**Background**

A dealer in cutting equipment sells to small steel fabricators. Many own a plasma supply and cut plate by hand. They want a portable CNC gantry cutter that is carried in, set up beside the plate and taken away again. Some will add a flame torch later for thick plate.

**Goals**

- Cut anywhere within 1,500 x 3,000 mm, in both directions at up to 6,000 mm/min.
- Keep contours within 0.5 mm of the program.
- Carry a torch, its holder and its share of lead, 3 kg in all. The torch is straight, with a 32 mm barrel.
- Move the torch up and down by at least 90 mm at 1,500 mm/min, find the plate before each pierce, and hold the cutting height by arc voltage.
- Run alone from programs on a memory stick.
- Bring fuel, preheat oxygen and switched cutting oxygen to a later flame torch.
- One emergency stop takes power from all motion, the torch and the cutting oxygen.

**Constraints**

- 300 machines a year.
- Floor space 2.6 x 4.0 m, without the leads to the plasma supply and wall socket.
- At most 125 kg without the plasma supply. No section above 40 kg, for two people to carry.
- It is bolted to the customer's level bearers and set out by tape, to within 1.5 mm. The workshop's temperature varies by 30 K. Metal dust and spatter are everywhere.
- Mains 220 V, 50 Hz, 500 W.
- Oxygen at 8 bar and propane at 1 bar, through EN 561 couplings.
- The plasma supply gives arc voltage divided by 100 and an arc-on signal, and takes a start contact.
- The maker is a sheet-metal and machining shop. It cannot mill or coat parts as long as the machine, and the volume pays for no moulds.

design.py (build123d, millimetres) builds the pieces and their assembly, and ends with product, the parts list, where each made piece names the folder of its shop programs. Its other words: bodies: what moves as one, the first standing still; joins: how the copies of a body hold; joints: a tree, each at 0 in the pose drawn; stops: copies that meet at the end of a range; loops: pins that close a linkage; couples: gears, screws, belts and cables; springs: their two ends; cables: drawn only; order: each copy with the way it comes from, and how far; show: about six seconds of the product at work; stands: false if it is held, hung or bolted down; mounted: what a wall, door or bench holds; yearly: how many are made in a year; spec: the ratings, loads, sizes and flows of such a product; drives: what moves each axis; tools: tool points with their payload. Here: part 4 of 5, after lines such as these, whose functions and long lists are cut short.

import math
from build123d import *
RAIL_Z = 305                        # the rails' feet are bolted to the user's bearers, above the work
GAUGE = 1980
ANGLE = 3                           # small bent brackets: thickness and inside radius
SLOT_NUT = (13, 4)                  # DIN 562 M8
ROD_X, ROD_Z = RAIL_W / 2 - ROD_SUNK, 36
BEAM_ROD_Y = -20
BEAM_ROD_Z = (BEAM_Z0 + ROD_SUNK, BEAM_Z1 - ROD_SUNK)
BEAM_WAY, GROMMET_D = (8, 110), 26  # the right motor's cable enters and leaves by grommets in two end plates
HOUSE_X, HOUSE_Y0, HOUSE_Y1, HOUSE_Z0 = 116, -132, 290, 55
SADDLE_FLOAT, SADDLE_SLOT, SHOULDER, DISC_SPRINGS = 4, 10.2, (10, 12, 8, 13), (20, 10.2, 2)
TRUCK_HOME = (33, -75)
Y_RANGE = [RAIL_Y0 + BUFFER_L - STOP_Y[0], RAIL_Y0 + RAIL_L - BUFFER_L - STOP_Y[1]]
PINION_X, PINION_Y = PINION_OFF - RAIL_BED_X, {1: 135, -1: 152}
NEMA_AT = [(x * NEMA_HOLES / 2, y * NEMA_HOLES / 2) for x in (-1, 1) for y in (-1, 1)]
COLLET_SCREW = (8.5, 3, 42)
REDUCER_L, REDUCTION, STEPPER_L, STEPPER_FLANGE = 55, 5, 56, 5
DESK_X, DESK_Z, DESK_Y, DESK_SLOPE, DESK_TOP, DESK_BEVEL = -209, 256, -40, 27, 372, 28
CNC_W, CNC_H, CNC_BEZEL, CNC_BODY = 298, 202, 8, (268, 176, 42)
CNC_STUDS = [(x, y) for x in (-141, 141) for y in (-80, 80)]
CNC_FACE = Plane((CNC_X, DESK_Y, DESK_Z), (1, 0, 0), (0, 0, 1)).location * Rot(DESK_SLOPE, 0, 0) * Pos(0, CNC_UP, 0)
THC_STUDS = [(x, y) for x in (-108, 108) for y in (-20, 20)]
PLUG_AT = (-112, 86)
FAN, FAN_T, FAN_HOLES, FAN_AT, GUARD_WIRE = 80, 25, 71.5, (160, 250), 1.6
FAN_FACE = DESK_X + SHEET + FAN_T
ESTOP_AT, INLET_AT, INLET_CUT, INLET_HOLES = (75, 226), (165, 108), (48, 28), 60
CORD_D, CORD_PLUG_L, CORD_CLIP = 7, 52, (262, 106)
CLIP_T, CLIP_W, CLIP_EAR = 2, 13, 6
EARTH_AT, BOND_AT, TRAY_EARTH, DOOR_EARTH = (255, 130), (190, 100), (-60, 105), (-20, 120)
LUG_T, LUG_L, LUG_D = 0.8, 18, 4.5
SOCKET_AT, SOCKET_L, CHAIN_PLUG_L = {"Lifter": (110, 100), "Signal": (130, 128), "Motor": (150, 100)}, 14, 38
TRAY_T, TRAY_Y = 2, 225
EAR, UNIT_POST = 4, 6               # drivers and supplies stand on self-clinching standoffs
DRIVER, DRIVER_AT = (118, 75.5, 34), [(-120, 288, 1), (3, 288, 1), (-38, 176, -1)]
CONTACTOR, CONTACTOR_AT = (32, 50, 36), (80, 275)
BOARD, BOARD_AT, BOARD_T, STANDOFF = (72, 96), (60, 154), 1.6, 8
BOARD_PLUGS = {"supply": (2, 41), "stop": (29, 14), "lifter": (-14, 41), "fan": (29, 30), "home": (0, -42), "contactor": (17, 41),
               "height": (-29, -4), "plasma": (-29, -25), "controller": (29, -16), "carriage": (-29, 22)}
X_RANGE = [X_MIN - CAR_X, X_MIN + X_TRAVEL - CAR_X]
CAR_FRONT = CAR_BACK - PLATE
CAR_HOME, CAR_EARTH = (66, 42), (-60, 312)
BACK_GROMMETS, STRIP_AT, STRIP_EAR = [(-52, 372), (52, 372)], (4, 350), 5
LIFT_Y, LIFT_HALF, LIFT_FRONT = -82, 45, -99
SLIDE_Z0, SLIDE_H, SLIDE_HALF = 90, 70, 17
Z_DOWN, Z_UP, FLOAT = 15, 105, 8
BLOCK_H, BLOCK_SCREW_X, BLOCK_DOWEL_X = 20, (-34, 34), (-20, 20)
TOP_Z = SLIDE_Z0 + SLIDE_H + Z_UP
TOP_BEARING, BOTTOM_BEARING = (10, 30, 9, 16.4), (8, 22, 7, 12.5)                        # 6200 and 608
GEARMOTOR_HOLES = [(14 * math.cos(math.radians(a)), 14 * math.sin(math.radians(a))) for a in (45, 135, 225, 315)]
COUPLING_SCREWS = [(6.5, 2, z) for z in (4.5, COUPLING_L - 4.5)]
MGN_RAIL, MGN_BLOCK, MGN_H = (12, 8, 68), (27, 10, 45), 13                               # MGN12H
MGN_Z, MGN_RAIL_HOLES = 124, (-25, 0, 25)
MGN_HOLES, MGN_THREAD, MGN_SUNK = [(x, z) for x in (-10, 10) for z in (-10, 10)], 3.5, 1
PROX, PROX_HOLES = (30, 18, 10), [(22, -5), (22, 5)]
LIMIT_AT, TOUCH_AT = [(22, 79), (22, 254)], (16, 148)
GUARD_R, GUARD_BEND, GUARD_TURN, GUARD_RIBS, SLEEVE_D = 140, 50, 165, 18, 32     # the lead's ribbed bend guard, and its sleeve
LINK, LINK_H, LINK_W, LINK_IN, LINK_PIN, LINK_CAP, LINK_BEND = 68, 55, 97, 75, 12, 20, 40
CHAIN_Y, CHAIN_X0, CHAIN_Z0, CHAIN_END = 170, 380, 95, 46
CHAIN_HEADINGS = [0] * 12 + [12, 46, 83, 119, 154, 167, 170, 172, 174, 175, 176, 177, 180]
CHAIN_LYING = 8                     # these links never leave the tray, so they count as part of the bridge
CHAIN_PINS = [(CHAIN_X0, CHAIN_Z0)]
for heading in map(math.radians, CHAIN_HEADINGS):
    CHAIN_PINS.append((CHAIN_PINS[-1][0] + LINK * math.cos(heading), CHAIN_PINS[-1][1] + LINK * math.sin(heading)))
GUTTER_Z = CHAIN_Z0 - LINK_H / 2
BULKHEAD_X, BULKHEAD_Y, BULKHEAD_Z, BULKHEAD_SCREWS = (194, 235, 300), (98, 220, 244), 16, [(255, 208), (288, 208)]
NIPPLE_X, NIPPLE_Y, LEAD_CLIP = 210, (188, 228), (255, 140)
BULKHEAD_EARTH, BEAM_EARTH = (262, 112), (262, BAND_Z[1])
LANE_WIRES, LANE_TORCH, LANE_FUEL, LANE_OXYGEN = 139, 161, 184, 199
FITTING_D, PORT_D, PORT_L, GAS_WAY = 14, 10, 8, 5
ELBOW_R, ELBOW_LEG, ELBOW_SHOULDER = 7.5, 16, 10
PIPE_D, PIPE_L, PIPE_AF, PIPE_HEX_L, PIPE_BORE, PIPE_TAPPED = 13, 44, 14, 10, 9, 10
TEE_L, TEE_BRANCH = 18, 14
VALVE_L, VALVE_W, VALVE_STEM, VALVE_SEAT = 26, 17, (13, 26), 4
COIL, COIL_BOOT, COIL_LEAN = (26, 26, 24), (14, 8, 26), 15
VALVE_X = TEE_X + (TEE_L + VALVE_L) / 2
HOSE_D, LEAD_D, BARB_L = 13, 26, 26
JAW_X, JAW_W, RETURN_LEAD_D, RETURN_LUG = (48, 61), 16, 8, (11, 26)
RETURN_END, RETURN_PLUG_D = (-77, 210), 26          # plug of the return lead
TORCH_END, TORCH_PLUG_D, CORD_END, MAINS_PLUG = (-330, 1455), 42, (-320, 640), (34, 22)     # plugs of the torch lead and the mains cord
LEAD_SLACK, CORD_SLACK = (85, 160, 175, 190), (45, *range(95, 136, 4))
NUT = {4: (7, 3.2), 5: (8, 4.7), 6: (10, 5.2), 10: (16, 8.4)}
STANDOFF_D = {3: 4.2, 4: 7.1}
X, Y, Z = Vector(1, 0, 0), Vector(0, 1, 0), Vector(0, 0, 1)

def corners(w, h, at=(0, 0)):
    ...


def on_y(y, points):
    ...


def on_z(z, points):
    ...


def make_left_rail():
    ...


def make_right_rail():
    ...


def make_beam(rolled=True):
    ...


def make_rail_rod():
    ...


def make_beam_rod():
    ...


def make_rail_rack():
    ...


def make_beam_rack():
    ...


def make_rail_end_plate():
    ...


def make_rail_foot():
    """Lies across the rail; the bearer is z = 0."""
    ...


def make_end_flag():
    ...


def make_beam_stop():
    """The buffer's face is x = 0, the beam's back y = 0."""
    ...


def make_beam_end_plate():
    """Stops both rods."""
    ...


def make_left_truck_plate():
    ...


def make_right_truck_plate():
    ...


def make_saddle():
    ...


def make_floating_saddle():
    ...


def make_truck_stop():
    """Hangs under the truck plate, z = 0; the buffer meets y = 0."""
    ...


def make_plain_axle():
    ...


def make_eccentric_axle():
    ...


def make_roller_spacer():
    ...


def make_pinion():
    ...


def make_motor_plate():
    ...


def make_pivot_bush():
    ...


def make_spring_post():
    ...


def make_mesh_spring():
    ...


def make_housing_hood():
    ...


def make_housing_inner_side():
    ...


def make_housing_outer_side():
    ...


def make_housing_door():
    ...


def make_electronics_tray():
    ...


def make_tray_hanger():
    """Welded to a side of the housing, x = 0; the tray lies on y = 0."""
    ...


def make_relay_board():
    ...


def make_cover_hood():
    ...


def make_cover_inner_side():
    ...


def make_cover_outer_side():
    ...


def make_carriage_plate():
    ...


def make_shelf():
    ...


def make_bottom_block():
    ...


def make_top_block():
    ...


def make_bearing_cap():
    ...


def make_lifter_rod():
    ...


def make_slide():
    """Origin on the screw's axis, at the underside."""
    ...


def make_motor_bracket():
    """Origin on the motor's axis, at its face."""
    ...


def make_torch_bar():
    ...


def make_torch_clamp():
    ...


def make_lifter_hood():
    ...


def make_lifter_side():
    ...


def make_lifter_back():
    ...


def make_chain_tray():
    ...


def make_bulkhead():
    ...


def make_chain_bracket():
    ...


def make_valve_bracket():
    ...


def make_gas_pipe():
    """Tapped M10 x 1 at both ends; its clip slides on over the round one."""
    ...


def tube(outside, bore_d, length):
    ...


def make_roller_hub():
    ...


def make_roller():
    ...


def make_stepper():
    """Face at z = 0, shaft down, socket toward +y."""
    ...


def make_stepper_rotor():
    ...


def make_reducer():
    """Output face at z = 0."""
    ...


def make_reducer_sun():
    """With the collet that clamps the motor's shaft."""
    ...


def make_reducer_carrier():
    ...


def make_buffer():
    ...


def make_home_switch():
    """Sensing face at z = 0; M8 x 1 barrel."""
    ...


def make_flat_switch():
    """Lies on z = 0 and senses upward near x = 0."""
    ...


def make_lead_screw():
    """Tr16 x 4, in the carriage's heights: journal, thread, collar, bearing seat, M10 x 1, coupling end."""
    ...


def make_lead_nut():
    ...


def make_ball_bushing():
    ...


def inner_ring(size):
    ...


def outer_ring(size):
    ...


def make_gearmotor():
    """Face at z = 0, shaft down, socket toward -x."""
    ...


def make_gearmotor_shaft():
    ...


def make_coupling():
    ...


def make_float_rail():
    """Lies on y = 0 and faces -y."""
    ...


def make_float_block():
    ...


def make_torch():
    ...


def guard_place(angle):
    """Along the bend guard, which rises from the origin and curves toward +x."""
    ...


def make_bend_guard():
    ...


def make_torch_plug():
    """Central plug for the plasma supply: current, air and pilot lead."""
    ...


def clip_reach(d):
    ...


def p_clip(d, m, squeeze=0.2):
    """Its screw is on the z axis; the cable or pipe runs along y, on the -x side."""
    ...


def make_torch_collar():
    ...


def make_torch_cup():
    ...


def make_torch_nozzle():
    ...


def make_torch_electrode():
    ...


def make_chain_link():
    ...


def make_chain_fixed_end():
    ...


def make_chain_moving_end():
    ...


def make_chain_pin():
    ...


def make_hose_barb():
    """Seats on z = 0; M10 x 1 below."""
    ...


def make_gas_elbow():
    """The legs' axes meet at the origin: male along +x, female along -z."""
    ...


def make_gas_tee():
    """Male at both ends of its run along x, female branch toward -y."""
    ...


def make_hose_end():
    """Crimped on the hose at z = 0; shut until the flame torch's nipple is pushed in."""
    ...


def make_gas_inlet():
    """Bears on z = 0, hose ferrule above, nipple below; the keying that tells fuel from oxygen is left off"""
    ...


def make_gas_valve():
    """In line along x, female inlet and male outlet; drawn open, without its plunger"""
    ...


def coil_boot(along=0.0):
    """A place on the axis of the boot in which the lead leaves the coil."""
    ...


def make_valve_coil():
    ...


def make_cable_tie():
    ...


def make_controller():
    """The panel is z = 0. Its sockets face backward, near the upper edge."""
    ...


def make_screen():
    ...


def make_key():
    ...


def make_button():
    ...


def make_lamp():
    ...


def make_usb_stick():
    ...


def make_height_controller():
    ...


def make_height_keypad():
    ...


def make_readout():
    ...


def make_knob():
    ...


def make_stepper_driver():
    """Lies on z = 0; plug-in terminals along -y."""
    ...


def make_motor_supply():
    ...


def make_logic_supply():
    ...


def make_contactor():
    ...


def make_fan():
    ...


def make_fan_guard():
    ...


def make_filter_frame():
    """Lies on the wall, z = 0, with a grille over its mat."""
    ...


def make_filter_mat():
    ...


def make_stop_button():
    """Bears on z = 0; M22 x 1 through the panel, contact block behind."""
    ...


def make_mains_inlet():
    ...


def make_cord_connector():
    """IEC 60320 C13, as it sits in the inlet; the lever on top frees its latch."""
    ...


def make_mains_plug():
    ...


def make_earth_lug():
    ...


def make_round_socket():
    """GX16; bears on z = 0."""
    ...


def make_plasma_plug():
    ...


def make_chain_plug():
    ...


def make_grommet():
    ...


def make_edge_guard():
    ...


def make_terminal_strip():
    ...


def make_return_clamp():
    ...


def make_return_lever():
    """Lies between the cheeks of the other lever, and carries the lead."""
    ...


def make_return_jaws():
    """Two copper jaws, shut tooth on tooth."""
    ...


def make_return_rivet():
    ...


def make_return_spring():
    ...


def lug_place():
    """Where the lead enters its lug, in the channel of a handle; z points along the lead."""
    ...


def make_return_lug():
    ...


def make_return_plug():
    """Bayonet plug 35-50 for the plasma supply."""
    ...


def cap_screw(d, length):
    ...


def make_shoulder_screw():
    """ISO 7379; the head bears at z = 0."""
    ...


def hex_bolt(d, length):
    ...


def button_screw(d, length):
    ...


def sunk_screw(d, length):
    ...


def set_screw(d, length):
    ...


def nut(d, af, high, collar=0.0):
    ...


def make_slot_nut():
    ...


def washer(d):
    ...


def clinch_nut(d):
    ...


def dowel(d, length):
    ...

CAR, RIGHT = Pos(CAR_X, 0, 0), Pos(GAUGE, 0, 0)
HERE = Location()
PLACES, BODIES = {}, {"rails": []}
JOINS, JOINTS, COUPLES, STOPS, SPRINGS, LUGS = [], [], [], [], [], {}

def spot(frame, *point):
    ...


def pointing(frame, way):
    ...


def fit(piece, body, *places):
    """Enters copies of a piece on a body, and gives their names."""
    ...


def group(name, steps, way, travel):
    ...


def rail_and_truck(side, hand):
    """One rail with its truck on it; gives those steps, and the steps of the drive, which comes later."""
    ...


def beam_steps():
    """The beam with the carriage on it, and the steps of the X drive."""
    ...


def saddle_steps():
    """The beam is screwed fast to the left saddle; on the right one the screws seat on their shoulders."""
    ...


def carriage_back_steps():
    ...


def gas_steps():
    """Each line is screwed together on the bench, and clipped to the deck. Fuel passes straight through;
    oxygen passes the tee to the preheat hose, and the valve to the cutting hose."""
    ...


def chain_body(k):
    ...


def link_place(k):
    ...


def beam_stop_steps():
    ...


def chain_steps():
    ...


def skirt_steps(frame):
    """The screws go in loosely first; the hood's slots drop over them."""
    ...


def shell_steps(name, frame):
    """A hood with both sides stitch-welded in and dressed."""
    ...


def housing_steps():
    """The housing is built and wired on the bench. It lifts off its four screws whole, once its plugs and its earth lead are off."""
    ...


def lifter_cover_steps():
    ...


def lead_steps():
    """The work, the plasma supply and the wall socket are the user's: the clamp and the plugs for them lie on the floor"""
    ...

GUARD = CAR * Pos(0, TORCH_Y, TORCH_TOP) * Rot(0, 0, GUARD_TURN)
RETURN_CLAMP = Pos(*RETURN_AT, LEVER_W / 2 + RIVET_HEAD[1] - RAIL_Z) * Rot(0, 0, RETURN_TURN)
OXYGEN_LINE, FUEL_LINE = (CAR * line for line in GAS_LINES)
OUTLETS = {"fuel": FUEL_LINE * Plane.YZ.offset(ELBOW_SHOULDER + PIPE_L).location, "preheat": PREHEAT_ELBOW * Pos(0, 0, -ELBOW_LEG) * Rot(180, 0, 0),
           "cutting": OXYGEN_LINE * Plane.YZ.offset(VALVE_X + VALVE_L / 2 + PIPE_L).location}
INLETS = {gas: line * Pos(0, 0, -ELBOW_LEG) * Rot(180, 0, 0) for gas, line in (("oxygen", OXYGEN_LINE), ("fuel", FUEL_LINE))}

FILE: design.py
JOINTS += [
    {"name": "Y", "type": "slide", "on": "rails", "moves": "bridge", "at": spot(HERE, 0, 0, ROD_Z), "axis": [0, 1, 0], "range": Y_RANGE},
    {"name": "X", "type": "slide", "on": "bridge", "moves": "carriage", "at": spot(CAR, 0, BEAM_ROD_Y, BEAM_ROD_Z[1]), "axis": [1, 0, 0], "range": X_RANGE},
    {"name": "Z", "type": "slide", "on": "carriage", "moves": "slide", "at": spot(CAR, 0, LIFT_Y, SLIDE_Z0), "axis": [0, 0, 1], "range": [-Z_DOWN, Z_UP]},
    # The torch hangs on its upper pin by its weight; the plate lifts it, and the touch switch sees the bar rise by 4.
    {"name": "touch", "type": "slide", "on": "slide", "moves": "torch", "at": spot(CAR, 0, LIFT_FRONT, MGN_Z), "axis": [0, 0, 1], "range": [0, FLOAT], "holds_by": "load"}]
STOPS += [{"joint": "Z", "at": -Z_DOWN, "between": ["Lead nut-1", "Bottom block-1"]}, {"joint": "Z", "at": Z_UP, "between": ["Slide-1", "Top block-1"]},
          {"joint": "touch", "at": 0, "between": ["Dowel 8x18-1", "Float rail-1"]}, {"joint": "touch", "at": FLOAT, "between": ["Dowel 8x18-2", "Float rail-1"]}]

left_rail, left_drive = rail_and_truck("Left", 1)
right_rail, right_drive = rail_and_truck("Right", -1)
beam, cross_drive = beam_steps()
carriage_back = carriage_back_steps()
ORDER = [*left_rail, *right_rail, *group("beam", beam, Z, 150), *saddle_steps(),
         *left_drive, *right_drive, *cross_drive, *carriage_back, *skirt_steps(HERE), *chain_steps(), *beam_stop_steps(), *housing_steps(),
         *skirt_steps(RIGHT), *group("cover", shell_steps("Cover", RIGHT)[1], Z, 220), *gas_steps(), *lifter_cover_steps(), *lead_steps()]


# ---------------------------------------------------------------- cables and hoses

def run(body, d, *points, frame=HERE):
    """Straight runs through the corners, each bent at a little over three diameters."""
    points = [Vector(*spot(frame, *p)) for p in points]
    ways = [(b - a).normalized() for a, b in zip(points, points[1:])]
    through = [(points[0], ways[0])]
    for corner, before, after in zip(points[1:], ways, ways[1:]):
        reach = 3.1 * d * math.tan(math.radians(before.get_angle(after)) / 2)
        through += [(corner - before * reach, before), (corner + after * reach, after)]
    through.append((points[-1], ways[-1]))
    return [[body, list(p), list(way)] for p, way in through]


def sweep_ways(points, first, last):
    """The direction at each point of a smooth, free-hanging curve."""
    ways = [(b - a).normalized() for a, b in zip(points, points[1:])]
    return [first, *((a + b).normalized() for a, b in zip(ways, ways[1:])), last]


def hang(body, points, first, last, frame=HERE):
    points = [Vector(*spot(frame, *p)) for p in points]
    return [[body, list(p), list(way)] for p, way in zip(points, sweep_ways(points, first, last))]


def coiled(end, z, radii):
    """Slack that winds outward in flat half turns, from a plug that points along +y."""
    at, way = Vector(*spot(HERE, *end, z)), -Y
    through = [(at, way)]
    for radius in radii:
        inward = way.cross(Z)
        through += [(at + (inward + way) * radius, inward), (at + inward * 2 * radius, -way)]
        at, way = through[-1]
    return [["bridge", list(p), list(way)] for p, way in through]


def in_chain(y, rise=0.0):
    links = [0, *range(CHAIN_LYING - 1, len(CHAIN_HEADINGS))]
    return [[chain_body(k), spot(link_place(k), LINK / 2, y - CHAIN_Y, rise), list(pointing(link_place(k), X))] for k in links]


def wire(d, *points, finish="black rubber", body="bridge", frame=HERE):
    return {"d": d, "finish": finish, "through": run(body, d, *points, frame=frame)}


def plug(name, y=TRAY_Y + STANDOFF + BOARD_T):
    x, z = BOARD_PLUGS[name]
    return BOARD_AT[0] - x, y, BOARD_AT[1] + z


def lug(name, k=0, out=0.0):
    at, toward = LUGS[name][k]
    return tuple(at + toward * (LUG_L + out))


def wall_socket(name, x=HOUSE_X - SOCKET_L):
    return x, *SOCKET_AT[name]


def cnc_socket(x, out=0.0, up=58):
    return tuple((CNC_FACE * Pos(x, up, -CNC_BODY[2] - 8 - out)).position)


def limit_lead(k):
    return LIMIT_AT[k][0] + PROX[0], CAR_FRONT - 3, LIMIT_AT[k][1]


def to_carriage(d, start, rise, beyond, finish="black rubber", aside=0):
    """From the housing along the chain, and in at the back of the carriage."""
    x, z = BACK_GROMMETS[0]
    leaving = hang("bridge", [start, (max(start[0] + 54, LEAD_CLIP[0]), LANE_WIRES, CHAIN_Z0 + rise)], X, X)
    return {"d": d, "finish": finish, "through": leaving + in_chain(LANE_WIRES, rise)
            + run("carriage", d, (-20, LANE_WIRES, z - rise), (x + aside, LANE_WIRES, z - rise), *beyond, frame=CAR)}


def on_axis(place, z, way=Z, body="carriage"):
    return [body, spot(place, 0, 0, z), list(pointing(place, way))]


def supply_hose(nipple, lane, gas, finish):
    """From the bulkhead along the chain, and up from its end into the line's elbow."""
    inlet, low = (CAR.inverse() * INLETS[gas] * Pos(0, 0, BARB_L)).position, CHAIN_Z1 - 12
    leaving = run("bridge", HOSE_D, (NIPPLE_X, nipple, BULKHEAD_Z + ANGLE + BARB_L), (NIPPLE_X, nipple, 88), (BULKHEAD_X[2], lane, 92), (CHAIN_X0 - CHAIN_END, lane, 98))
    rising = run("carriage", HOSE_D, (LINK / 4, lane, low), (inlet.X, lane, low), inlet, frame=CAR)
    return {"d": HOSE_D, "finish": finish, "through": leaving + in_chain(lane, 12) + rising[1:]}


# With no flame torch fitted, its three hoses are tied in a loop over the lifter; their couplings keep them shut.
HOSE_LOOP = [Vector(p) for p in ((118, 122, 434), (198, 82, 404), (250, 15, 372), (264, -55, 335), (226, -112, 318), (155, -158, 332), (88, -168, 375),
                                 (28, -148, 428), (-16, -80, 450), (-46, -6, 455), (-62, 48, 458))]
HOSE_WAYS = sweep_ways(HOSE_LOOP, Vector(0.9, -0.35, -0.3).normalized(), Vector(-0.25, 1, 0.05).normalized())
TIE_PLACES = [CAR * Plane(HOSE_LOOP[k], x_dir=HOSE_WAYS[k].cross(Z), z_dir=HOSE_WAYS[k]).location for k in range(len(HOSE_LOOP))]
HOSE_ASIDE = 0.57 * HOSE_D          # from the bundle's middle; the first tie holds only the two lower hoses
ORDER.append({"put": fit("Cable tie", "carriage", *(TIE_PLACES[k] * Pos(0, HOSE_ASIDE / 2 * (k == 0), -2) for k in (0, 1, 4, 6, 8, 10))), "in_place": "tied"})


def flame_hose(gas, angle, finish, first_tie=0):
    aside = Vector(HOSE_ASIDE, 0).rotate(Axis.Z, angle)
    loop = [["carriage", spot(place, *aside), list(way)] for place, way in zip(TIE_PLACES, HOSE_WAYS)]
    end = TIE_PLACES[-1] * Pos(aside * 1.22 + Z * 22)
    ORDER.append({"put": fit("Fuel hose end" if gas == "fuel" else "Hose end", "carriage", end), "from": list(HOSE_WAYS[-1]), "travel": 30})
    return {"d": HOSE_D, "finish": finish, "through": [on_axis(OUTLETS[gas], BARB_L), *loop[first_tie:], on_axis(end, 1)]}


def driver_cables(y, along, window_x):
    """From the terminals of the three drivers along the tray, to its window."""
    return [[(x + along, y, z - hand * DRIVER[1] / 2), (x + along, y, lane), (window_x, y, lane)] for (x, z, hand), lane in zip(DRIVER_AT, (232, 237, 227))]


def to_torch_bar(x, start, end, finish):
    """Down the left of the lifter and behind the bar; coiled to follow the slide"""
    return {"d": 3, "finish": finish, "through": run("carriage", 3, *start, (x, -78, 262), (x, -78, 240), frame=CAR)
            + hang("torch", [(x, -92, 180), (x + 24, -106, 115), end[0]], -Z, -Z, CAR) + run("torch", 3, *end, frame=CAR)[1:]}


RED, BLUE, GREY, EARTH, BROWN = "#d0305a rubber", "#1467b3 rubber", "#b8bcc2 rubber", "#7fb52a rubber", "brown rubber"
CHAIN_Z1 = CHAIN_PINS[-1][1]
FLOOR = 4 - RAIL_Z
PAST_TRAY, UNDER_TRAY = 106.5, 79   # between the tray and the inner side, and between the tray and the truck
LEAD_X, LEAD_Z, LEAD_FLOOR = 150, GUTTER_Z + ANGLE + CLIP_T + LEAD_D / 2, TORCH_PLUG_D / 2 - RAIL_Z
CORD_X, CORD_Z = -HOUSE_X - CLIP_T - CORD_D / 2, CORD_CLIP[1] - clip_reach(CORD_D)
IN_GUARD = [["torch", spot(GUARD * guard_place(a), 0, 0, 0), list(pointing(GUARD * guard_place(a), -Z))] for a in (GUARD_BEND, GUARD_BEND / 2, 0)]
IN_SLEEVE = hang("carriage", [(-112, 76, CHAIN_Z1)], -Y, -Y, CAR) + hang("carriage", [(-122, -40, 362)], -Y, Vector(0, -1, -0.2).normalized(), CAR) + IN_GUARD[:1]
CABLES = [
    # mains: the cord is latched in the inlet and clipped to the housing; inlet to contactor, and from there to the two supplies
    {"d": CORD_D, "finish": "black rubber", "through": coiled(CORD_END, FLOOR + 7, CORD_SLACK) + run("bridge", CORD_D, (-180, 420, FLOOR + 7), (-180, 345, FLOOR + 7),
        (CORD_X, 320, CORD_Z), (CORD_X, 226, CORD_Z), (-191, 220, 102), (-191, 174, INLET_AT[1]), (-HOUSE_X - CORD_PLUG_L, 174, INLET_AT[1]))},
    wire(5, (-76, 174, 117), (-58, 174, 117), (-58, 181, 247), (76, 181, 247), (76, 250, 240), (76, 250, 260), finish=BROWN),
    wire(5, (84, 250, 260), (84, 250, 240), (84, 210, 240), (84, 210, 140), (65.5, 210, 140), finish=BROWN),
    wire(5, (68, 250, 260), (68, 250, 240), (68, 209, 240), (68, 209, 300), (39.5, 209, 300), finish=BROWN),
    # earth: inlet to housing, tray and door (with a loop to open it); housing to bulkhead, chain tray and beam; through the chain to carriage and torch bar
    wire(3, (-76, 184, 100), (-64, 184, 100), (-64, 184, EARTH_AT[1]), lug("housing", 0, 53), lug("housing"), finish=EARTH),
    wire(3, lug("housing", 1), lug("housing", 1, 14), lug("tray", 0, 14), lug("tray"), finish=EARTH),
    wire(3, lug("tray", 1), lug("tray", 1, 44), (2, 258, 105), (-80, 258, 120), lug("door", 0, 42), lug("door"), finish=EARTH),
    wire(4, lug("bond"), lug("bond", 0, 36), (190, 96, 150), lug("bulkhead", 0, 24), lug("bulkhead"), finish=EARTH),
    wire(4, lug("bulkhead", 1), lug("bulkhead", 1, 38), (BEAM_EARTH[0], 54, 128), lug("beam", 0, 8), lug("beam"), finish=EARTH),
    to_carriage(4, lug("bulkhead", 2), -12, [(-59, 106, 377), (-60, 20, 377), lug("carriage", 0, 40), lug("carriage")], EARTH, -7),
    to_torch_bar(-58, [lug("carriage", 1), lug("carriage", 1, 8)], [lug("bar", 0, 8), lug("bar")], EARTH),
    # 36 V and step signals to the drivers
    *(wire(4, *way, (54, 209, way[-1][2]), (39.5, 209, way[-1][2]), finish="red rubber") for way in driver_cables(239, -10, 54)),
    *(wire(4, *way, (61, 168, way[-1][2]), (cnc_socket(x)[0], 168, way[-1][2]), cnc_socket(x, 20), cnc_socket(x), finish=GREY)
      for way, x in zip(driver_cables(245, -30, 61), (40, 46, 34))),
    # Y motors and Y switch: these leave under the tray, and stay on the truck when the housing is lifted; the right motor's runs through the beam
    wire(6, (15, 260, 250.25), (15, 260, 238), (15, 272, 216), (15, 272, UNDER_TRAY), (80, 272, UNDER_TRAY), (80, 150, UNDER_TRAY), (42, 150, UNDER_TRAY),
         (42, 150, 215), (PINION_X, 166, 215), (PINION_X, 166, 183)),
    wire(6, (-98, 260, 250.25), (-98, 260, 238), (-98, 272, 216), (-98, 272, UNDER_TRAY), (-98, 70, UNDER_TRAY), (-98, *BEAM_WAY), (GAUGE + 98, *BEAM_WAY),
         (GAUGE + 98, BEAM_WAY[0], 215), (GAUGE - PINION_X, 121, 215), (GAUGE - PINION_X, 121, 183)),
    wire(3, plug("home"), plug("home", 260), (90, 260, 104), (90, 260, 73), (90, TRUCK_HOME[1], 73), (90, TRUCK_HOME[1], 110), (*TRUCK_HOME, 110), (*TRUCK_HOME, 91)),
    # 24 V, stop circuit and signals
    wire(4, (65.5, 205, 178), (78, 205, 178), (78, 205, 216), (78, 272, 216), plug("supply", 272), plug("supply"), finish="red rubber"),
    wire(4, (DESK_X + 38, *ESTOP_AT), (-150, *ESTOP_AT), (-150, 150, 175), (-150, 283, 175), plug("stop", 283), plug("stop")),
    wire(3, (FAN_FACE, 184, 216), (-166, 184, 216), (-166, 184, 185), (-166, 283, 185), plug("fan", 283), plug("fan")),
    wire(3, plug("contactor"), plug("contactor", 282), (CONTACTOR_AT[0], 282, CONTACTOR_AT[1]), (CONTACTOR_AT[0], 267, CONTACTOR_AT[1])),
    wire(6, plug("controller"), plug("controller", 278), (PAST_TRAY, 278, 115), (PAST_TRAY, 204, 115), (92, 172, 150), (92, 172, 240),
         cnc_socket(112, 30), cnc_socket(112), finish=GREY),
    wire(5, cnc_socket(-20), cnc_socket(-20, 25), (-89, 110, 212), (-89, -41, 212), (-89, -41, 175), (-89, -81, 175), (-89, -81, 198), finish=GREY),
    wire(5, plug("height"), plug("height", 264), (PAST_TRAY, 264, 177), (PAST_TRAY, 100, 177), (PAST_TRAY, 60, 210), (PAST_TRAY, -104, 210), (PAST_TRAY, -104, 150),
         (-29, -81, 150), (-29, -81, 198), finish=GREY),
    wire(5, plug("lifter"), plug("lifter", 256), (PAST_TRAY, 256, 195), (PAST_TRAY, 110, 195), (99, 60, 214), (99, -92, 214), (99, -92, 163), (12, -81, 163), (12, -81, 198),
         finish="red rubber"),
    wire(5, plug("plasma"), plug("plasma", 264), (PAST_TRAY, 264, 156), (PAST_TRAY, 92, 156), (-106, 92, 130), (-106, -60, 125), (-85, PLUG_AT[0], 125),
         (-85, *PLUG_AT), (-HOUSE_X + SOCKET_L, *PLUG_AT), finish=GREY),
    wire(6, (-HOUSE_X - 21, PLUG_AT[0], PLUG_AT[1] - 22), (-HOUSE_X - 21, PLUG_AT[0], 25), finish=GREY),
    # to the sockets on the inner side, and from their plugs through the chain: X motor, switches and valve, lifter motor
    wire(6, (-12, 252, 213.75), (-12, 252, 233), (PAST_TRAY, 252, 233), (PAST_TRAY, 150, 233), (80, 150, 190), wall_socket("Motor", 80), wall_socket("Motor")),
    wire(7, plug("carriage"), plug("carriage", 276), (PAST_TRAY, 276, 216), (PAST_TRAY, 130, 216), (76, 130, 178), wall_socket("Signal", 76), wall_socket("Signal")),
    wire(6, (30, -81, 198), (30, -81, 175), (86, -81, 175), (86, -81, 214), (80, 110, 214), wall_socket("Lifter", 80), wall_socket("Lifter")),
    to_carriage(6, wall_socket("Motor", HOUSE_X + CHAIN_PLUG_L), 0, [(-52, 60, 372), (-58, 24, 372), (-58, 24, 325.5), (-34.5, 24, 325.5)]),
    to_carriage(7, wall_socket("Signal", HOUSE_X + CHAIN_PLUG_L), 7, [(-52, 36, 365), (-4, 36, 352), (-4, 68, 352)]),
    to_carriage(6, wall_socket("Lifter", HOUSE_X + CHAIN_PLUG_L), -6.5, [(-52, -20, 378.5), (-50, LIFT_Y, 408), (-23, LIFT_Y, 408)]),
    # on the carriage: home, upper and lower limit, touch, valve; the touch switch's lead is coiled to follow the slide
    wire(3, (27, 68, 346), (27, 56, 346), (*CAR_HOME, 346), (*CAR_HOME, 240.5), body="carriage", frame=CAR),
    wire(3, (21, 68, 346), (21, 20, 346), (62, -30, 346), (62, -57, 346), (62, -57, LIMIT_AT[1][1]), limit_lead(1), body="carriage", frame=CAR),
    wire(3, (27, 68, 354), (27, 20, 354), (72, -20, 354), (72, -57, 354), (72, -57, LIMIT_AT[0][1]), limit_lead(0), body="carriage", frame=CAR),
    {"d": 3, "finish": "black rubber", "through": run("carriage", 3, (15, 68, 354), (15, 10, 354), (58, -76, 354), (58, -76, 290), frame=CAR)
        + hang("slide", [(60, -78, 125), (60, -91, 108), (60, -103, 125)], -Z, Z, CAR) + hang("slide", [(46, -102, TOUCH_AT[1])], -X, -X, CAR)},
    {"d": 5, "finish": GREY, "through": run("carriage", 5, (6, 68, 354), (6, 48, 354), (52, 48, 372), (52, 89, 372), frame=CAR)
        + hang("carriage", [(80, 110, 384), (125, 118, 408), (166, 166, 414), (166, 196, 440), (126, 190, 484), (99, 182, 522)],
               Vector(1, 0.2, 0.5).normalized(), Vector(-0.55, -0.1, 0.8).normalized(), CAR)
        + [on_axis(OXYGEN_LINE * Pos(VALVE_X, 0, 0) * coil_boot(COIL_BOOT[2]), 0, -Z)]},
    # torch lead, gas hoses and return lead
    {"d": LEAD_D, "finish": "#26262e rubber", "through":
        coiled(TORCH_END, LEAD_FLOOR, LEAD_SLACK)
        + run("bridge", LEAD_D, (-LEAD_X, 1100, LEAD_FLOOR), (-LEAD_X, 960, LEAD_FLOOR), (LEAD_X, 660, LEAD_FLOOR), (LEAD_X, 490, LEAD_FLOOR), (LEAD_X, LANE_TORCH, -42),
            (LEAD_X, LANE_TORCH, LEAD_Z), (BULKHEAD_X[2], LANE_TORCH, LEAD_Z)) + in_chain(LANE_TORCH)
        + run("carriage", LEAD_D, (-20, LANE_TORCH, CHAIN_Z1), (-112, LANE_TORCH, CHAIN_Z1), (-112, 78, CHAIN_Z1), frame=CAR)[:-1] + IN_SLEEVE + IN_GUARD[1:]},
    {"d": SLEEVE_D, "finish": "#2e2e3a rubber", "through": IN_SLEEVE},
    supply_hose(NIPPLE_Y[0], LANE_FUEL, "fuel", RED), supply_hose(NIPPLE_Y[1], LANE_OXYGEN, "oxygen", BLUE),
    flame_hose("fuel", 30, RED), flame_hose("cutting", 270, BLUE, 1), flame_hose("preheat", 150, BLUE),
    {"d": RETURN_LEAD_D, "finish": "black rubber", "through": [on_axis(RETURN_CLAMP * Rot(180, 0, 0) * lug_place(), z, body="rails") for z in (0, 20)]
        + hang("rails", [(298, 86, FLOOR), (225, 20, FLOOR), (150, -90, FLOOR), (58, -215, FLOOR), (-2, -222, FLOOR), (10, -150, FLOOR), (55, -20, FLOOR),
                         (55, 95, FLOOR), (-5, 185, FLOOR), (*RETURN_END, RETURN_PLUG_D / 2 - RAIL_Z)], Vector(-1, -0.4).normalized(), -X)},
]


def copies(name, piece):
    return [place * piece for place in PLACES[name]]


if __name__ == "__main__":
    assembly = Compound(children=[
        *copies("Left rail", make_left_rail()),  # Left rail
        *copies("Rail rod", make_rail_rod()),  # Rail rod
        *copies("Rail rack", make_rail_rack()),  # Rail rack
        *copies("Rail foot", make_rail_foot()),  # Rail foot
        *copies("Slot nut", make_slot_nut()),  # Slot nut
        *copies("Left truck plate", make_left_truck_plate()),  # Left truck plate
        *copies("Roller hub", make_roller_hub()),  # Roller hub
        *copies("Roller", make_roller()),  # Roller
        *copies("Plain axle", make_plain_axle()),  # Plain axle
        *copies("Roller spacer", make_roller_spacer()),  # Roller spacer
        *copies("Eccentric axle", make_eccentric_axle()),  # Eccentric axle
        *copies("Truck stop", make_truck_stop()),  # Truck stop
        *copies("Saddle", make_saddle()),  # Saddle
        *copies("Floating saddle", make_floating_saddle()),  # Floating saddle
        *copies("Shoulder screw", make_shoulder_screw()),  # Shoulder screw
        *copies("Disc springs", tube(*DISC_SPRINGS)),  # Disc springs
        *copies("End flag", make_end_flag()),  # End flag
        *copies("Home switch", make_home_switch()),  # Home switch
        *copies("Buffer", make_buffer()),  # Buffer
        *copies("Rail end plate", make_rail_end_plate()),  # Rail end plate
        *copies("Reducer", make_reducer()),  # Reducer
        *copies("Reducer sun", make_reducer_sun()),  # Reducer sun
        *copies("Reducer carrier", make_reducer_carrier()),  # Reducer carrier
        *copies("Stepper", make_stepper()),  # Stepper
        *copies("Stepper rotor", make_stepper_rotor()),  # Stepper rotor
        *copies("Motor plate", make_motor_plate()),  # Motor plate
        *copies("Pinion", make_pinion()),  # Pinion
        *copies("Pivot bush", make_pivot_bush()),  # Pivot bush
        *copies("Mesh spring", make_mesh_spring()),  # Mesh spring
        *copies("Spring post", make_spring_post()),  # Spring post

        *copies("Right rail", make_right_rail()),  # Right rail
        *copies("Right truck plate", make_right_truck_plate()),  # Right truck plate
        *copies("Beam", make_beam()),  # Beam
        *copies("Beam rod", make_beam_rod()),  # Beam rod
        *copies("Beam rack", make_beam_rack()),  # Beam rack
        *copies("Carriage plate", make_carriage_plate()),  # Carriage plate
        *copies("Shelf", make_shelf()),  # Shelf
        *copies("Slide", make_slide()),  # Slide
        *copies("Lead screw", make_lead_screw()),  # Lead screw
        *copies("Float rail", make_float_rail()),  # Float rail
        *copies("Float block", make_float_block()),  # Float block
        *copies("Foot bearing inner ring", inner_ring(BOTTOM_BEARING)),  # Foot bearing inner ring
        *copies("Foot bearing outer ring", outer_ring(BOTTOM_BEARING)),  # Foot bearing outer ring
        *copies("Head bearing inner ring", inner_ring(TOP_BEARING)),  # Head bearing inner ring
        *copies("Head bearing outer ring", outer_ring(TOP_BEARING)),  # Head bearing outer ring
        *copies("Bottom block", make_bottom_block()),  # Bottom block
        *copies("Top block", make_top_block()),  # Top block
        *copies("Ball bushing", make_ball_bushing()),  # Ball bushing
        *copies("Lead nut", make_lead_nut()),  # Lead nut
        *copies("Proximity switch", make_flat_switch()),  # Proximity switch
        *copies("Lifter rod", make_lifter_rod()),  # Lifter rod
        *copies("Bearing cap", make_bearing_cap()),  # Bearing cap
        *copies("Gearmotor", make_gearmotor()),  # Gearmotor
        *copies("Gearmotor shaft", make_gearmotor_shaft()),  # Gearmotor shaft
        *copies("Motor bracket", make_motor_bracket()),  # Motor bracket
        *copies("Coupling", make_coupling()),  # Coupling
        *copies("Torch bar", make_torch_bar()),  # Torch bar
        *copies("Torch clamp", make_torch_clamp()),  # Torch clamp
        *copies("Beam end plate", make_beam_end_plate()),  # Beam end plate
        *copies("Grommet", make_grommet()),  # Grommet
        *copies("Lifter back", make_lifter_back()),  # Lifter back
        *copies("Terminal strip", make_terminal_strip()),  # Terminal strip
        *copies("Gas pipe", make_gas_pipe()),  # Gas pipe
        *copies("Gas elbow", make_gas_elbow()),  # Gas elbow
        *copies("Gas tee", make_gas_tee()),  # Gas tee
        *copies("Pipe clip", p_clip(PIPE_D, 4, 0)),  # Pipe clip
        *copies("Hose barb", make_hose_barb()),  # Hose barb
        *copies("Valve bracket", make_valve_bracket()),  # Valve bracket
        *copies("Chain bracket", make_chain_bracket()),  # Chain bracket
        *copies("Gas valve", make_gas_valve()),  # Gas valve
        *copies("Valve coil", make_valve_coil()),  # Valve coil
        *copies("Chain tray", make_chain_tray()),  # Chain tray
        *copies("Bulkhead", make_bulkhead()),  # Bulkhead
        *copies("Fuel inlet", make_gas_inlet()),  # Fuel inlet
        *copies("Oxygen inlet", make_gas_inlet()),  # Oxygen inlet
        *copies("Lead clip", p_clip(LEAD_D, 5)),  # Lead clip
        *copies("Chain fixed end", make_chain_fixed_end()),  # Chain fixed end
        *copies("Chain link", make_chain_link()),  # Chain link
        *copies("Chain pin", make_chain_pin()),  # Chain pin
        *copies("Chain moving end", make_chain_moving_end()),  # Chain moving end
        *copies("Housing hood", make_housing_hood()),  # Housing hood
        *copies("Housing inner side", make_housing_inner_side()),  # Housing inner side
        *copies("Housing outer side", make_housing_outer_side()),  # Housing outer side
        *copies("Controller", make_controller()),  # Controller
        *copies("Screen", make_screen()),  # Screen
        *copies("Number key", make_key()),  # Number key
        *copies("Mode key", make_key()),  # Mode key
        *copies("Jog key", make_key()),  # Jog key
        *copies("Edit key", make_key()),  # Edit key
        *copies("Function key", make_key()),  # Function key
        *copies("Machine key", make_key()),  # Machine key
        *copies("Close key", make_key()),  # Close key
        *copies("Start button", make_button()),  # Start button
        *copies("Halt button", make_button()),  # Halt button
        *copies("Power lamp", make_lamp()),  # Power lamp
        *copies("Height controller", make_height_controller()),  # Height controller
        *copies("Height keypad", make_height_keypad()),  # Height keypad
        *copies("Readout", make_readout()),  # Readout
        *copies("Height key", make_key()),  # Height key
        *copies("Knob", make_knob()),  # Knob
        *copies("Fan", make_fan()),  # Fan
        *copies("Fan guard", make_fan_guard()),  # Fan guard
        *copies("Filter frame", make_filter_frame()),  # Filter frame
        *copies("Filter mat", make_filter_mat()),  # Filter mat
        *copies("Stop button", make_stop_button()),  # Stop button
        *copies("Earth stud", hex_bolt(4, 16)),  # Earth stud
        *copies("Serrated lock washer", tube(8, 4.3, LUG_T)),  # Serrated lock washer
        *copies("Earth lug", make_earth_lug()),  # Earth lug
        *copies("Plasma socket", make_round_socket()),  # Plasma socket
        *copies("Lifter socket", make_round_socket()),  # Lifter socket
        *copies("Signal socket", make_round_socket()),  # Signal socket
        *copies("Motor socket", make_round_socket()),  # Motor socket
        *copies("Lifter plug", make_chain_plug()),  # Lifter plug
        *copies("Signal plug", make_chain_plug()),  # Signal plug
        *copies("Motor plug", make_chain_plug()),  # Motor plug
        *copies("Tray hanger", make_tray_hanger()),  # Tray hanger
        *copies("Electronics tray", make_electronics_tray()),  # Electronics tray
        *copies("Edge guard", make_edge_guard()),  # Edge guard
        *copies("Stepper driver", make_stepper_driver()),  # Stepper driver
        *copies("Motor supply", make_motor_supply()),  # Motor supply
        *copies("Logic supply", make_logic_supply()),  # Logic supply
        *copies("Contactor", make_contactor()),  # Contactor
        *copies("Relay board", make_relay_board()),  # Relay board
        *copies("Housing door", make_housing_door()),  # Housing door
        *copies("Mains inlet", make_mains_inlet()),  # Mains inlet
        *copies("Cord connector", make_cord_connector()),  # Cord connector
        *copies("Cord clip", p_clip(CORD_D, 4)),  # Cord clip
        *copies("Mains plug", make_mains_plug()),  # Mains plug
        *copies("Plasma plug", make_plasma_plug()),  # Plasma plug
        *copies("USB stick", make_usb_stick()),  # USB stick
        *copies("Beam stop", make_beam_stop()),  # Beam stop
        *copies("Cover hood", make_cover_hood()),  # Cover hood
        *copies("Cover inner side", make_cover_inner_side()),  # Cover inner side
        *copies("Cover outer side", make_cover_outer_side()),  # Cover outer side
        *copies("Lifter hood", make_lifter_hood()),  # Lifter hood
        *copies("Lifter side", make_lifter_side()),  # Lifter side
        *copies("Torch", make_torch()),  # Torch
        *copies("Torch collar", make_torch_collar()),  # Torch collar
        *copies("Torch cup", make_torch_cup()),  # Torch cup
        *copies("Torch nozzle", make_torch_nozzle()),  # Torch nozzle
        *copies("Torch electrode", make_torch_electrode()),  # Torch electrode
        *copies("Bend guard", make_bend_guard()),  # Bend guard
        *copies("Torch plug", make_torch_plug()),  # Torch plug
        *copies("Return clamp", make_return_clamp()),  # Return clamp
        *copies("Return lever", make_return_lever()),  # Return lever
        *copies("Return jaws", make_return_jaws()),  # Return jaws
        *copies("Return rivet", make_return_rivet()),  # Return rivet
        *copies("Return spring", make_return_spring()),  # Return spring
        *copies("Return lug", make_return_lug()),  # Return lug
        *copies("Return plug", make_return_plug()),  # Return plug
        *copies("Cable tie", make_cable_tie()),  # Cable tie
        *copies("Hose end", make_hose_end()),  # Hose end
        *copies("Fuel hose end", make_hose_end()),  # Fuel hose end

        *copies("Bolt M6x65", hex_bolt(6, 65)),  # Bolt M6x65
        *copies("Button screw M3x6", button_screw(3, 6)),  # Button screw M3x6
        *copies("Button screw M3x8", button_screw(3, 8)),  # Button screw M3x8
        *copies("Button screw M4x10", button_screw(4, 10)),  # Button screw M4x10
        *copies("Button screw M4x12", button_screw(4, 12)),  # Button screw M4x12
        *copies("Button screw M4x16", button_screw(4, 16)),  # Button screw M4x16
        *copies("Button screw M4x8", button_screw(4, 8)),  # Button screw M4x8
        *copies("Button screw M5x10", button_screw(5, 10)),  # Button screw M5x10
        *copies("Button screw M5x12", button_screw(5, 12)),  # Button screw M5x12
        *copies("Button screw M5x16", button_screw(5, 16)),  # Button screw M5x16
        *copies("Button screw M5x20", button_screw(5, 20)),  # Button screw M5x20
        *copies("Button screw M6x12", button_screw(6, 12)),  # Button screw M6x12
        *copies("Button screw M6x25", button_screw(6, 25)),  # Button screw M6x25
        *copies("Clinch nut M4", clinch_nut(4)),  # Clinch nut M4
        *copies("Clinch nut M5", clinch_nut(5)),  # Clinch nut M5
        *copies("Countersunk screw M3x10", sunk_screw(3, 10)),  # Countersunk screw M3x10
        *copies("Countersunk screw M3x8", sunk_screw(3, 8)),  # Countersunk screw M3x8
        *copies("Countersunk screw M4x16", sunk_screw(4, 16)),  # Countersunk screw M4x16
        *copies("Countersunk screw M4x25", sunk_screw(4, 25)),  # Countersunk screw M4x25
        *copies("Countersunk screw M5x12", sunk_screw(5, 12)),  # Countersunk screw M5x12
        *copies("Countersunk screw M8x16", sunk_screw(8, 16)),  # Countersunk screw M8x16
        *copies("Dowel 5x20", dowel(5, 20)),  # Dowel 5x20
        *copies("Dowel 8x18", dowel(8, 18)),  # Dowel 8x18
        *copies("Lock nut M10", nut(10, *NUT[10], 3)),  # Lock nut M10
        *copies("Lock nut M6", nut(6, *NUT[6], 1.8)),  # Lock nut M6
        *copies("Nut M4", nut(4, *NUT[4])),  # Nut M4
        *copies("Nut M6", nut(6, *NUT[6])),  # Nut M6
        *copies("Screw M3x12", cap_screw(3, 12)),  # Screw M3x12
        *copies("Screw M3x8", cap_screw(3, 8)),  # Screw M3x8
        *copies("Screw M4x10", cap_screw(4, 10)),  # Screw M4x10
        *copies("Screw M4x16", cap_screw(4, 16)),  # Screw M4x16
        *copies("Screw M4x25", cap_screw(4, 25)),  # Screw M4x25
        *copies("Screw M5x10", cap_screw(5, 10)),  # Screw M5x10
        *copies("Screw M5x12", cap_screw(5, 12)),  # Screw M5x12
        *copies("Screw M5x16", cap_screw(5, 16)),  # Screw M5x16
        *copies("Screw M5x25", cap_screw(5, 25)),  # Screw M5x25
        *copies("Screw M6x20", cap_screw(6, 20)),  # Screw M6x20
        *copies("Screw M8x20", cap_screw(8, 20)),  # Screw M8x20
        *copies("Set screw M4x5", set_screw(4, 5)),  # Set screw M4x5
        *copies("Standoff M3x8", tube(STANDOFF_D[3], 3, STANDOFF)),  # Standoff M3x8
        *copies("Standoff M4x6", tube(STANDOFF_D[4], 4, UNIT_POST)),  # Standoff M4x6
        *copies("Thin nut M10x1", nut(10, 16, 5)),  # Thin nut M10x1
        *copies("Thin nut M16x1", nut(16, 19, 4)),  # Thin nut M16x1
        *copies("Thin nut M22x1", nut(22, 27, 6)),  # Thin nut M22x1
        *copies("Thin nut M8x1", nut(8, 13, 4)),  # Thin nut M8x1
        *copies("Washer M10", washer(10)),  # Washer M10
        *copies("Washer M4", washer(4)),  # Washer M4
        *copies("Washer M5", washer(5)),  # Washer M5
        *copies("Washer M6", washer(6)),  # Washer M6
    ])


ORANGE, ALU, ANODISED, PLATED = "#f2620f paint", "aluminium", "anodised aluminium", "zinc steel"
PROFILE, BLOCK, DC01, S235, FREE = "aluminium 6063-T6", "aluminium 6061-T6", "steel DC01", "mild steel S235", "free-cutting steel 11SMnPb30"
MADE = {
    (PROFILE, ANODISED): ["Left rail", "Right rail", "Beam", "Saddle", "Floating saddle", "Rail foot"],
    (BLOCK, ALU): ["Left truck plate", "Right truck plate", "Carriage plate", "Shelf", "Top block", "Bottom block", "Slide", "Torch clamp"],
    ("hardened shaft steel", "chrome"): ["Rail rod", "Beam rod", "Lifter rod"],
    ("steel C45", "blackened steel"): ["Rail rack", "Beam rack", "Pinion", "Plain axle", "Eccentric axle"],
    (FREE, PLATED): ["Roller spacer"],
    ("phosphor bronze", "bronze"): ["Pivot bush"],
    (S235, PLATED): ["Rail end plate", "Truck stop", "Beam stop", "Beam end plate", "Motor plate", "Spring post", "Bearing cap", "Motor bracket", "Torch bar", "Bulkhead",
                     "End flag"],
    (S235, ORANGE): ["Chain bracket"],
    (S235, "#2a2d38 paint"): ["Valve bracket"],
    (DC01, ORANGE): ["Housing hood", "Housing inner side", "Housing outer side", "Housing door", "Cover hood", "Cover inner side", "Cover outer side",
                     "Lifter hood", "Lifter side", "Lifter back", "Tray hanger"],
    ("galvanised steel DX51D", PLATED): ["Electronics tray"],
    ("aluminium 5052-H32", ALU): ["Chain tray"],
    ("brass C360", "nickel"): ["Gas pipe"],
    ("spring steel", "blackened steel"): ["Mesh spring"],
    ("FR4", "green"): ["Relay board"],
}
STANDARD = {"Screw": "ISO4762", "Bolt": "ISO4017", "Button screw": "ISO7380", "Countersunk screw": "ISO10642", "Set screw": "ISO4026", "Nut": "ISO4032", "Thin nut": "ISO4035",
            "Lock nut": "ISO7040", "Washer": "ISO7089", "Dowel": "ISO2338", "Clinch nut": "CLINCH", "Standoff": "STANDOFF"}


def thread(d, pitch, points, way, length, male=False):
    return [{"male": male, "d": d, "pitch": pitch, "from": list(p), "to": list(Vector(*p) + way * length)} for p in points]


def unit(name, material, parts):
    """The pieces of one bought unit: finish, grams and threads of each."""
    return {piece: {"bought": name, "material": material, "finish": finish, "grams": grams, **({"threads": sum(threads, [])} if threads else {})}
            for piece, (finish, grams, *threads) in parts.items()}


O = [(0, 0, 0)]
STEEL, BLACK = "steel", "black plastic"
pieces = {name: {"folder": name.lower().replace(" ", "_"), "material": material, "finish": finish} for (material, finish), names in MADE.items() for name in names}
for name in ("Left rail", "Right rail", "Beam"):
    pieces[name]["set"] = True      # the lips are rolled down on the rods
for name in PLACES:
    kind, _, size = name.rpartition(" ")
    if kind in STANDARD:
        pieces[name] = {"bought": f"{STANDARD[kind]} {size}", **({"finish": "blackened steel"} if kind.endswith("crew") else {})}
for d, pitch, high in ((16, 1, 4), (22, 1, 6)):
    pieces |= unit(f"panel nut M{d}x{pitch}", "brass", {f"Thin nut M{d}x{pitch}": ("nickel", d / 4 - 0.5, thread(d, pitch, O, Z, high))})
for name, poles in zip(SOCKET_AT, ("two", "ten", "four")):
    pieces |= unit(f"GX16 {poles}-pole socket and plug, 5 A", "zinc", {f"{name} socket": ("nickel", 12, thread(16, 1, O, -Z, 9, True)), f"{name} plug": ("nickel", 16)})
pieces |= {
    **unit("shoulder screw ISO 7379 10 x 12, M8", STEEL, {
        "Shoulder screw": ("blackened steel", 22, thread(8, 1.25, [(0, 0, -SHOULDER[1])], -Z, SHOULDER[3], True))}),
    **unit("disc springs DIN 2093 C 20, three in series, 3.45 free, 250 N at 2", "spring steel", {"Disc springs": ("blackened steel", 2.7)}),
    **unit("square nut DIN 562 M8", STEEL, {"Slot nut": (PLATED, 4, thread(8, 1.25, O, Z, SLOT_NUT[1]))}),
    **unit("U-groove track roller bearing LFR5201-10 KDD, sealed", STEEL, {"Roller hub": (STEEL, 20), "Roller": ("blackened steel", 60)}),
    **unit("NEMA 23 stepper motor 57 x 56, 1.2 N m, 3 A, 36 V", STEEL, {"Stepper": ("black paint", 520), "Stepper rotor": (STEEL, 180)}),
    **unit("NEMA 23 planetary gearbox reducer 5:1, 12 mm shaft", STEEL, {
        "Reducer": (ALU, 480, thread(5, 0.8, on_z(0, NEMA_AT), Z, 10), thread(5, 0.8, on_z(REDUCER_L, NEMA_AT), -Z, 10)),
        "Reducer sun": (STEEL, 70, thread(4, 0.7, [(COLLET_SCREW[0], -0.5, COLLET_SCREW[2])], -Y, 11)), "Reducer carrier": (STEEL, 190)}),
    **unit("planetary DC gear motor 36 mm, 24 V 25 W, 375 rpm, 0.5 N m", STEEL, {
        "Gearmotor": (STEEL, 340, thread(3, 0.5, on_z(0, GEARMOTOR_HOLES), Z, 7)), "Gearmotor shaft": (STEEL, 35)}),
    **unit("rolled trapezoidal lead screw Tr16x4 with bronze flange nut, ends machined", STEEL, {
        "Lead screw": (STEEL, 290, thread(10, 1, [(0, 0, TOP_Z + BLOCK_H - 1)], Z, 12, True)), "Lead nut": ("bronze", 120)}),
    **unit("ball bearing 608-2RS", STEEL, {"Foot bearing inner ring": (STEEL, 4), "Foot bearing outer ring": (STEEL, 9)}),
    **unit("ball bearing 6200-2RS", STEEL, {"Head bearing inner ring": (STEEL, 9), "Head bearing outer ring": (STEEL, 24)}),
    **unit("linear ball bushing LM12LUU", STEEL, {"Ball bushing": (STEEL, 80)}),
    **unit("clamping beam coupling 20 x 25, bores 8", "aluminium", {
        "Coupling": (ALU, 15, thread(3, 0.5, [(x, -0.5, z) for x, _, z in COUPLING_SCREWS], -Y, 7))}),
    **unit("miniature linear guide MGN12H, rail 68 long", STEEL, {
        "Float rail": (STEEL, 44), "Float block": (STEEL, 54, thread(3, 0.5, on_y(-MGN_H, MGN_HOLES), Y, MGN_THREAD))}),
    **unit("rubber buffer 12 x 15 with steel M4 stud", "rubber", {"Buffer": ("black rubber", 4, thread(4, 0.7, O, -Z, 5, True))}),
    **unit("inductive proximity sensor M8, 24 V NPN, range 2", "brass", {"Home switch": ("nickel", 20, thread(8, 1, O, Z, 36, True))}),
    **unit("flat inductive proximity sensor 30 x 18 x 10, 24 V NPN, range 5", "ABS", {"Proximity switch": ("yellow plastic", 15)}),
    **unit("P80 straight plasma machine torch, 80 A, air 0.5 MPa", "bakelite", {
        "Torch": ("#1c1d22 plastic", 380), "Torch collar": ("#1546b8 plastic", 10), "Torch cup": ("white plastic", 30),
        "Torch nozzle": ("nickel", 13), "Torch electrode": ("copper", 7), "Bend guard": ("#1c1d22 plastic", 25)}),
    **unit("drag chain 40 x 75, pitch 68, radius 100, with opening bars, dividers and end brackets", "PA6-GF30", {
        "Chain link": ("#252c3c plastic", 95), "Chain fixed end": ("#252c3c plastic", 60), "Chain moving end": ("#252c3c plastic", 60), "Chain pin": ("#e8b030 plastic", 1.5)}),
    **unit("hose barb M10x1 with ferrule, for 6 mm bore", "brass", {"Hose barb": ("nickel", 25, thread(PORT_D, 1, O, -Z, PORT_L, True))}),
    **unit("street elbow M10x1, male and female", "brass", {
        "Gas elbow": ("nickel", 22, thread(PORT_D, 1, [(ELBOW_SHOULDER, 0, 0)], X, PORT_L, True), thread(PORT_D, 1, [(0, 0, -ELBOW_LEG)], Z, PORT_L))}),
    **unit("tee M10x1, male run and female branch", "brass", {
        "Gas tee": ("nickel", 30, *(thread(PORT_D, 1, [(k * TEE_L / 2, 0, 0)], X * k, PORT_L, True) for k in (-1, 1)),
                    thread(PORT_D, 1, [(0, -TEE_BRANCH, 0)], Y, PORT_L))}),
    **unit("rubber-lined P-clip DIN 3016 for 13", STEEL, {"Pipe clip": (PLATED, 7)}),
    **unit("self-closing gas hose coupling EN 561 O for oxygen, for 6 mm bore", "brass", {"Hose end": ("nickel", 28)}),
    **unit("self-closing gas hose coupling EN 561 F for fuel gas, for 6 mm bore", "brass", {"Fuel hose end": ("nickel", 28)}),
    **unit("bulkhead nipple EN 561 F for fuel gas, M10x1, with non-return", "brass", {"Fuel inlet": ("brass", 35, thread(10, 1, O, -Z, 12, True))}),
    **unit("bulkhead nipple EN 561 O for oxygen, M10x1, with non-return", "brass", {"Oxygen inlet": ("brass", 35, thread(10, 1, O, -Z, 12, True))}),
    **unit("central plug of the plasma torch's lead", "PA6", {"Torch plug": (BLACK, 140)}),
    **unit("rubber-lined P-clip DIN 3016 for 26", STEEL, {"Lead clip": (PLATED, 14)}),
    **unit("rubber-lined P-clip DIN 3016 for 7", STEEL, {"Cord clip": (PLATED, 4)}),
    **unit("2/2 solenoid valve for oxygen, in line, M10x1, 24 V 8 W", "brass", {
        "Gas valve": ("nickel", 70, thread(PORT_D, 1, [(-VALVE_L / 2, 0, 0)], X, PORT_L), thread(PORT_D, 1, [(VALVE_L / 2, 0, 0)], X, PORT_L, True)),
        "Valve coil": ("#2a3145 plastic", 80)}),
    **unit("nylon cable tie", "PA6", {"Cable tie": ("white plastic", 1)}),
    **unit("7-inch CNC cutting controller F2100B, 24 V 15 W", "ABS", {
        "Controller": ("#222b3b plastic", 1600, thread(4, 0.7, on_z(0, CNC_STUDS), -Z, 8, True)), "Screen": ("#22c4f5 plastic", 16),
        "Number key": ("white plastic", 0.4), "Mode key": ("#ecd926 plastic", 0.4), "Jog key": ("#1468b8 plastic", 0.4), "Edit key": ("#6b7280 plastic", 0.4),
        "Function key": ("#343b46 plastic", 0.4), "Machine key": ("#149aa6 plastic", 0.4), "Close key": ("#f0506a plastic", 0.4),
        "Start button": ("#11804a plastic", 0.4), "Halt button": ("#ee4450 plastic", 0.4), "Power lamp": ("#f0506a plastic", 0.01)}),
    **unit("arc voltage torch height controller F1621 with DC motor driver, 24 V 3 A", "ABS", {
        "Height controller": ("#4d4a58 plastic", 600, thread(4, 0.7, on_z(0, THC_STUDS), -Z, 8, True)), "Height keypad": ("#cfd0d2 plastic", 20),
        "Readout": ("#f5202c plastic", 3), "Height key": ("#2f5f94 plastic", 0.4), "Knob": (ALU, 6)}),
    **unit("USB memory stick", "ABS", {"USB stick": (BLACK, 8)}),
    **unit("stepper driver DM542, 20 to 50 V, 4.2 A", "aluminium", {"Stepper driver": ("black paint", 260)}),
    **unit("enclosed power supply 220 V to 36 V 350 W, on mounting ears", "aluminium", {"Motor supply": (ALU, 760)}),
    **unit("enclosed power supply 220 V to 24 V 150 W, on mounting ears", "aluminium", {"Logic supply": (ALU, 480)}),
    **unit("two-pole power relay 250 V 25 A, coil 24 V 2 W", "PBT-GF30", {"Contactor": (BLACK, 80)}),
    **unit("fan 80 x 25, 24 V 2 W", "PBT-GF30", {"Fan": (BLACK, 80, thread(4, 0.7, on_z(0, corners(FAN_HOLES, FAN_HOLES)), Z, FAN_T))}),
    **unit("wire finger guard 80", STEEL, {"Fan guard": ("chrome", 18)}),
    **unit("fan filter 80 with grille and washable G3 mat", "ABS", {"Filter frame": (BLACK, 22), "Filter mat": ("white plastic", 1)}),
    **unit("latching emergency stop button 22 mm, normally closed, 24 V 6 A", "PA6", {"Stop button": ("red plastic", 50, thread(22, 1, O, -Z, 12, True))}),
    **unit("IEC C14 mains inlet with switch, 5 A fuse and filter, 250 V, and its latching C13 connector", "PA6", {
        "Mains inlet": (BLACK, 90), "Cord connector": (BLACK, 30)}),
    **unit("three-pin plug of the cord, 250 V 10 A", "PVC", {"Mains plug": (BLACK, 35)}),
    **unit("GX16 six-pole socket and plug, 5 A", "zinc", {"Plasma socket": ("nickel", 12, thread(16, 1, O, -Z, 9, True)), "Plasma plug": (BLACK, 18)}),
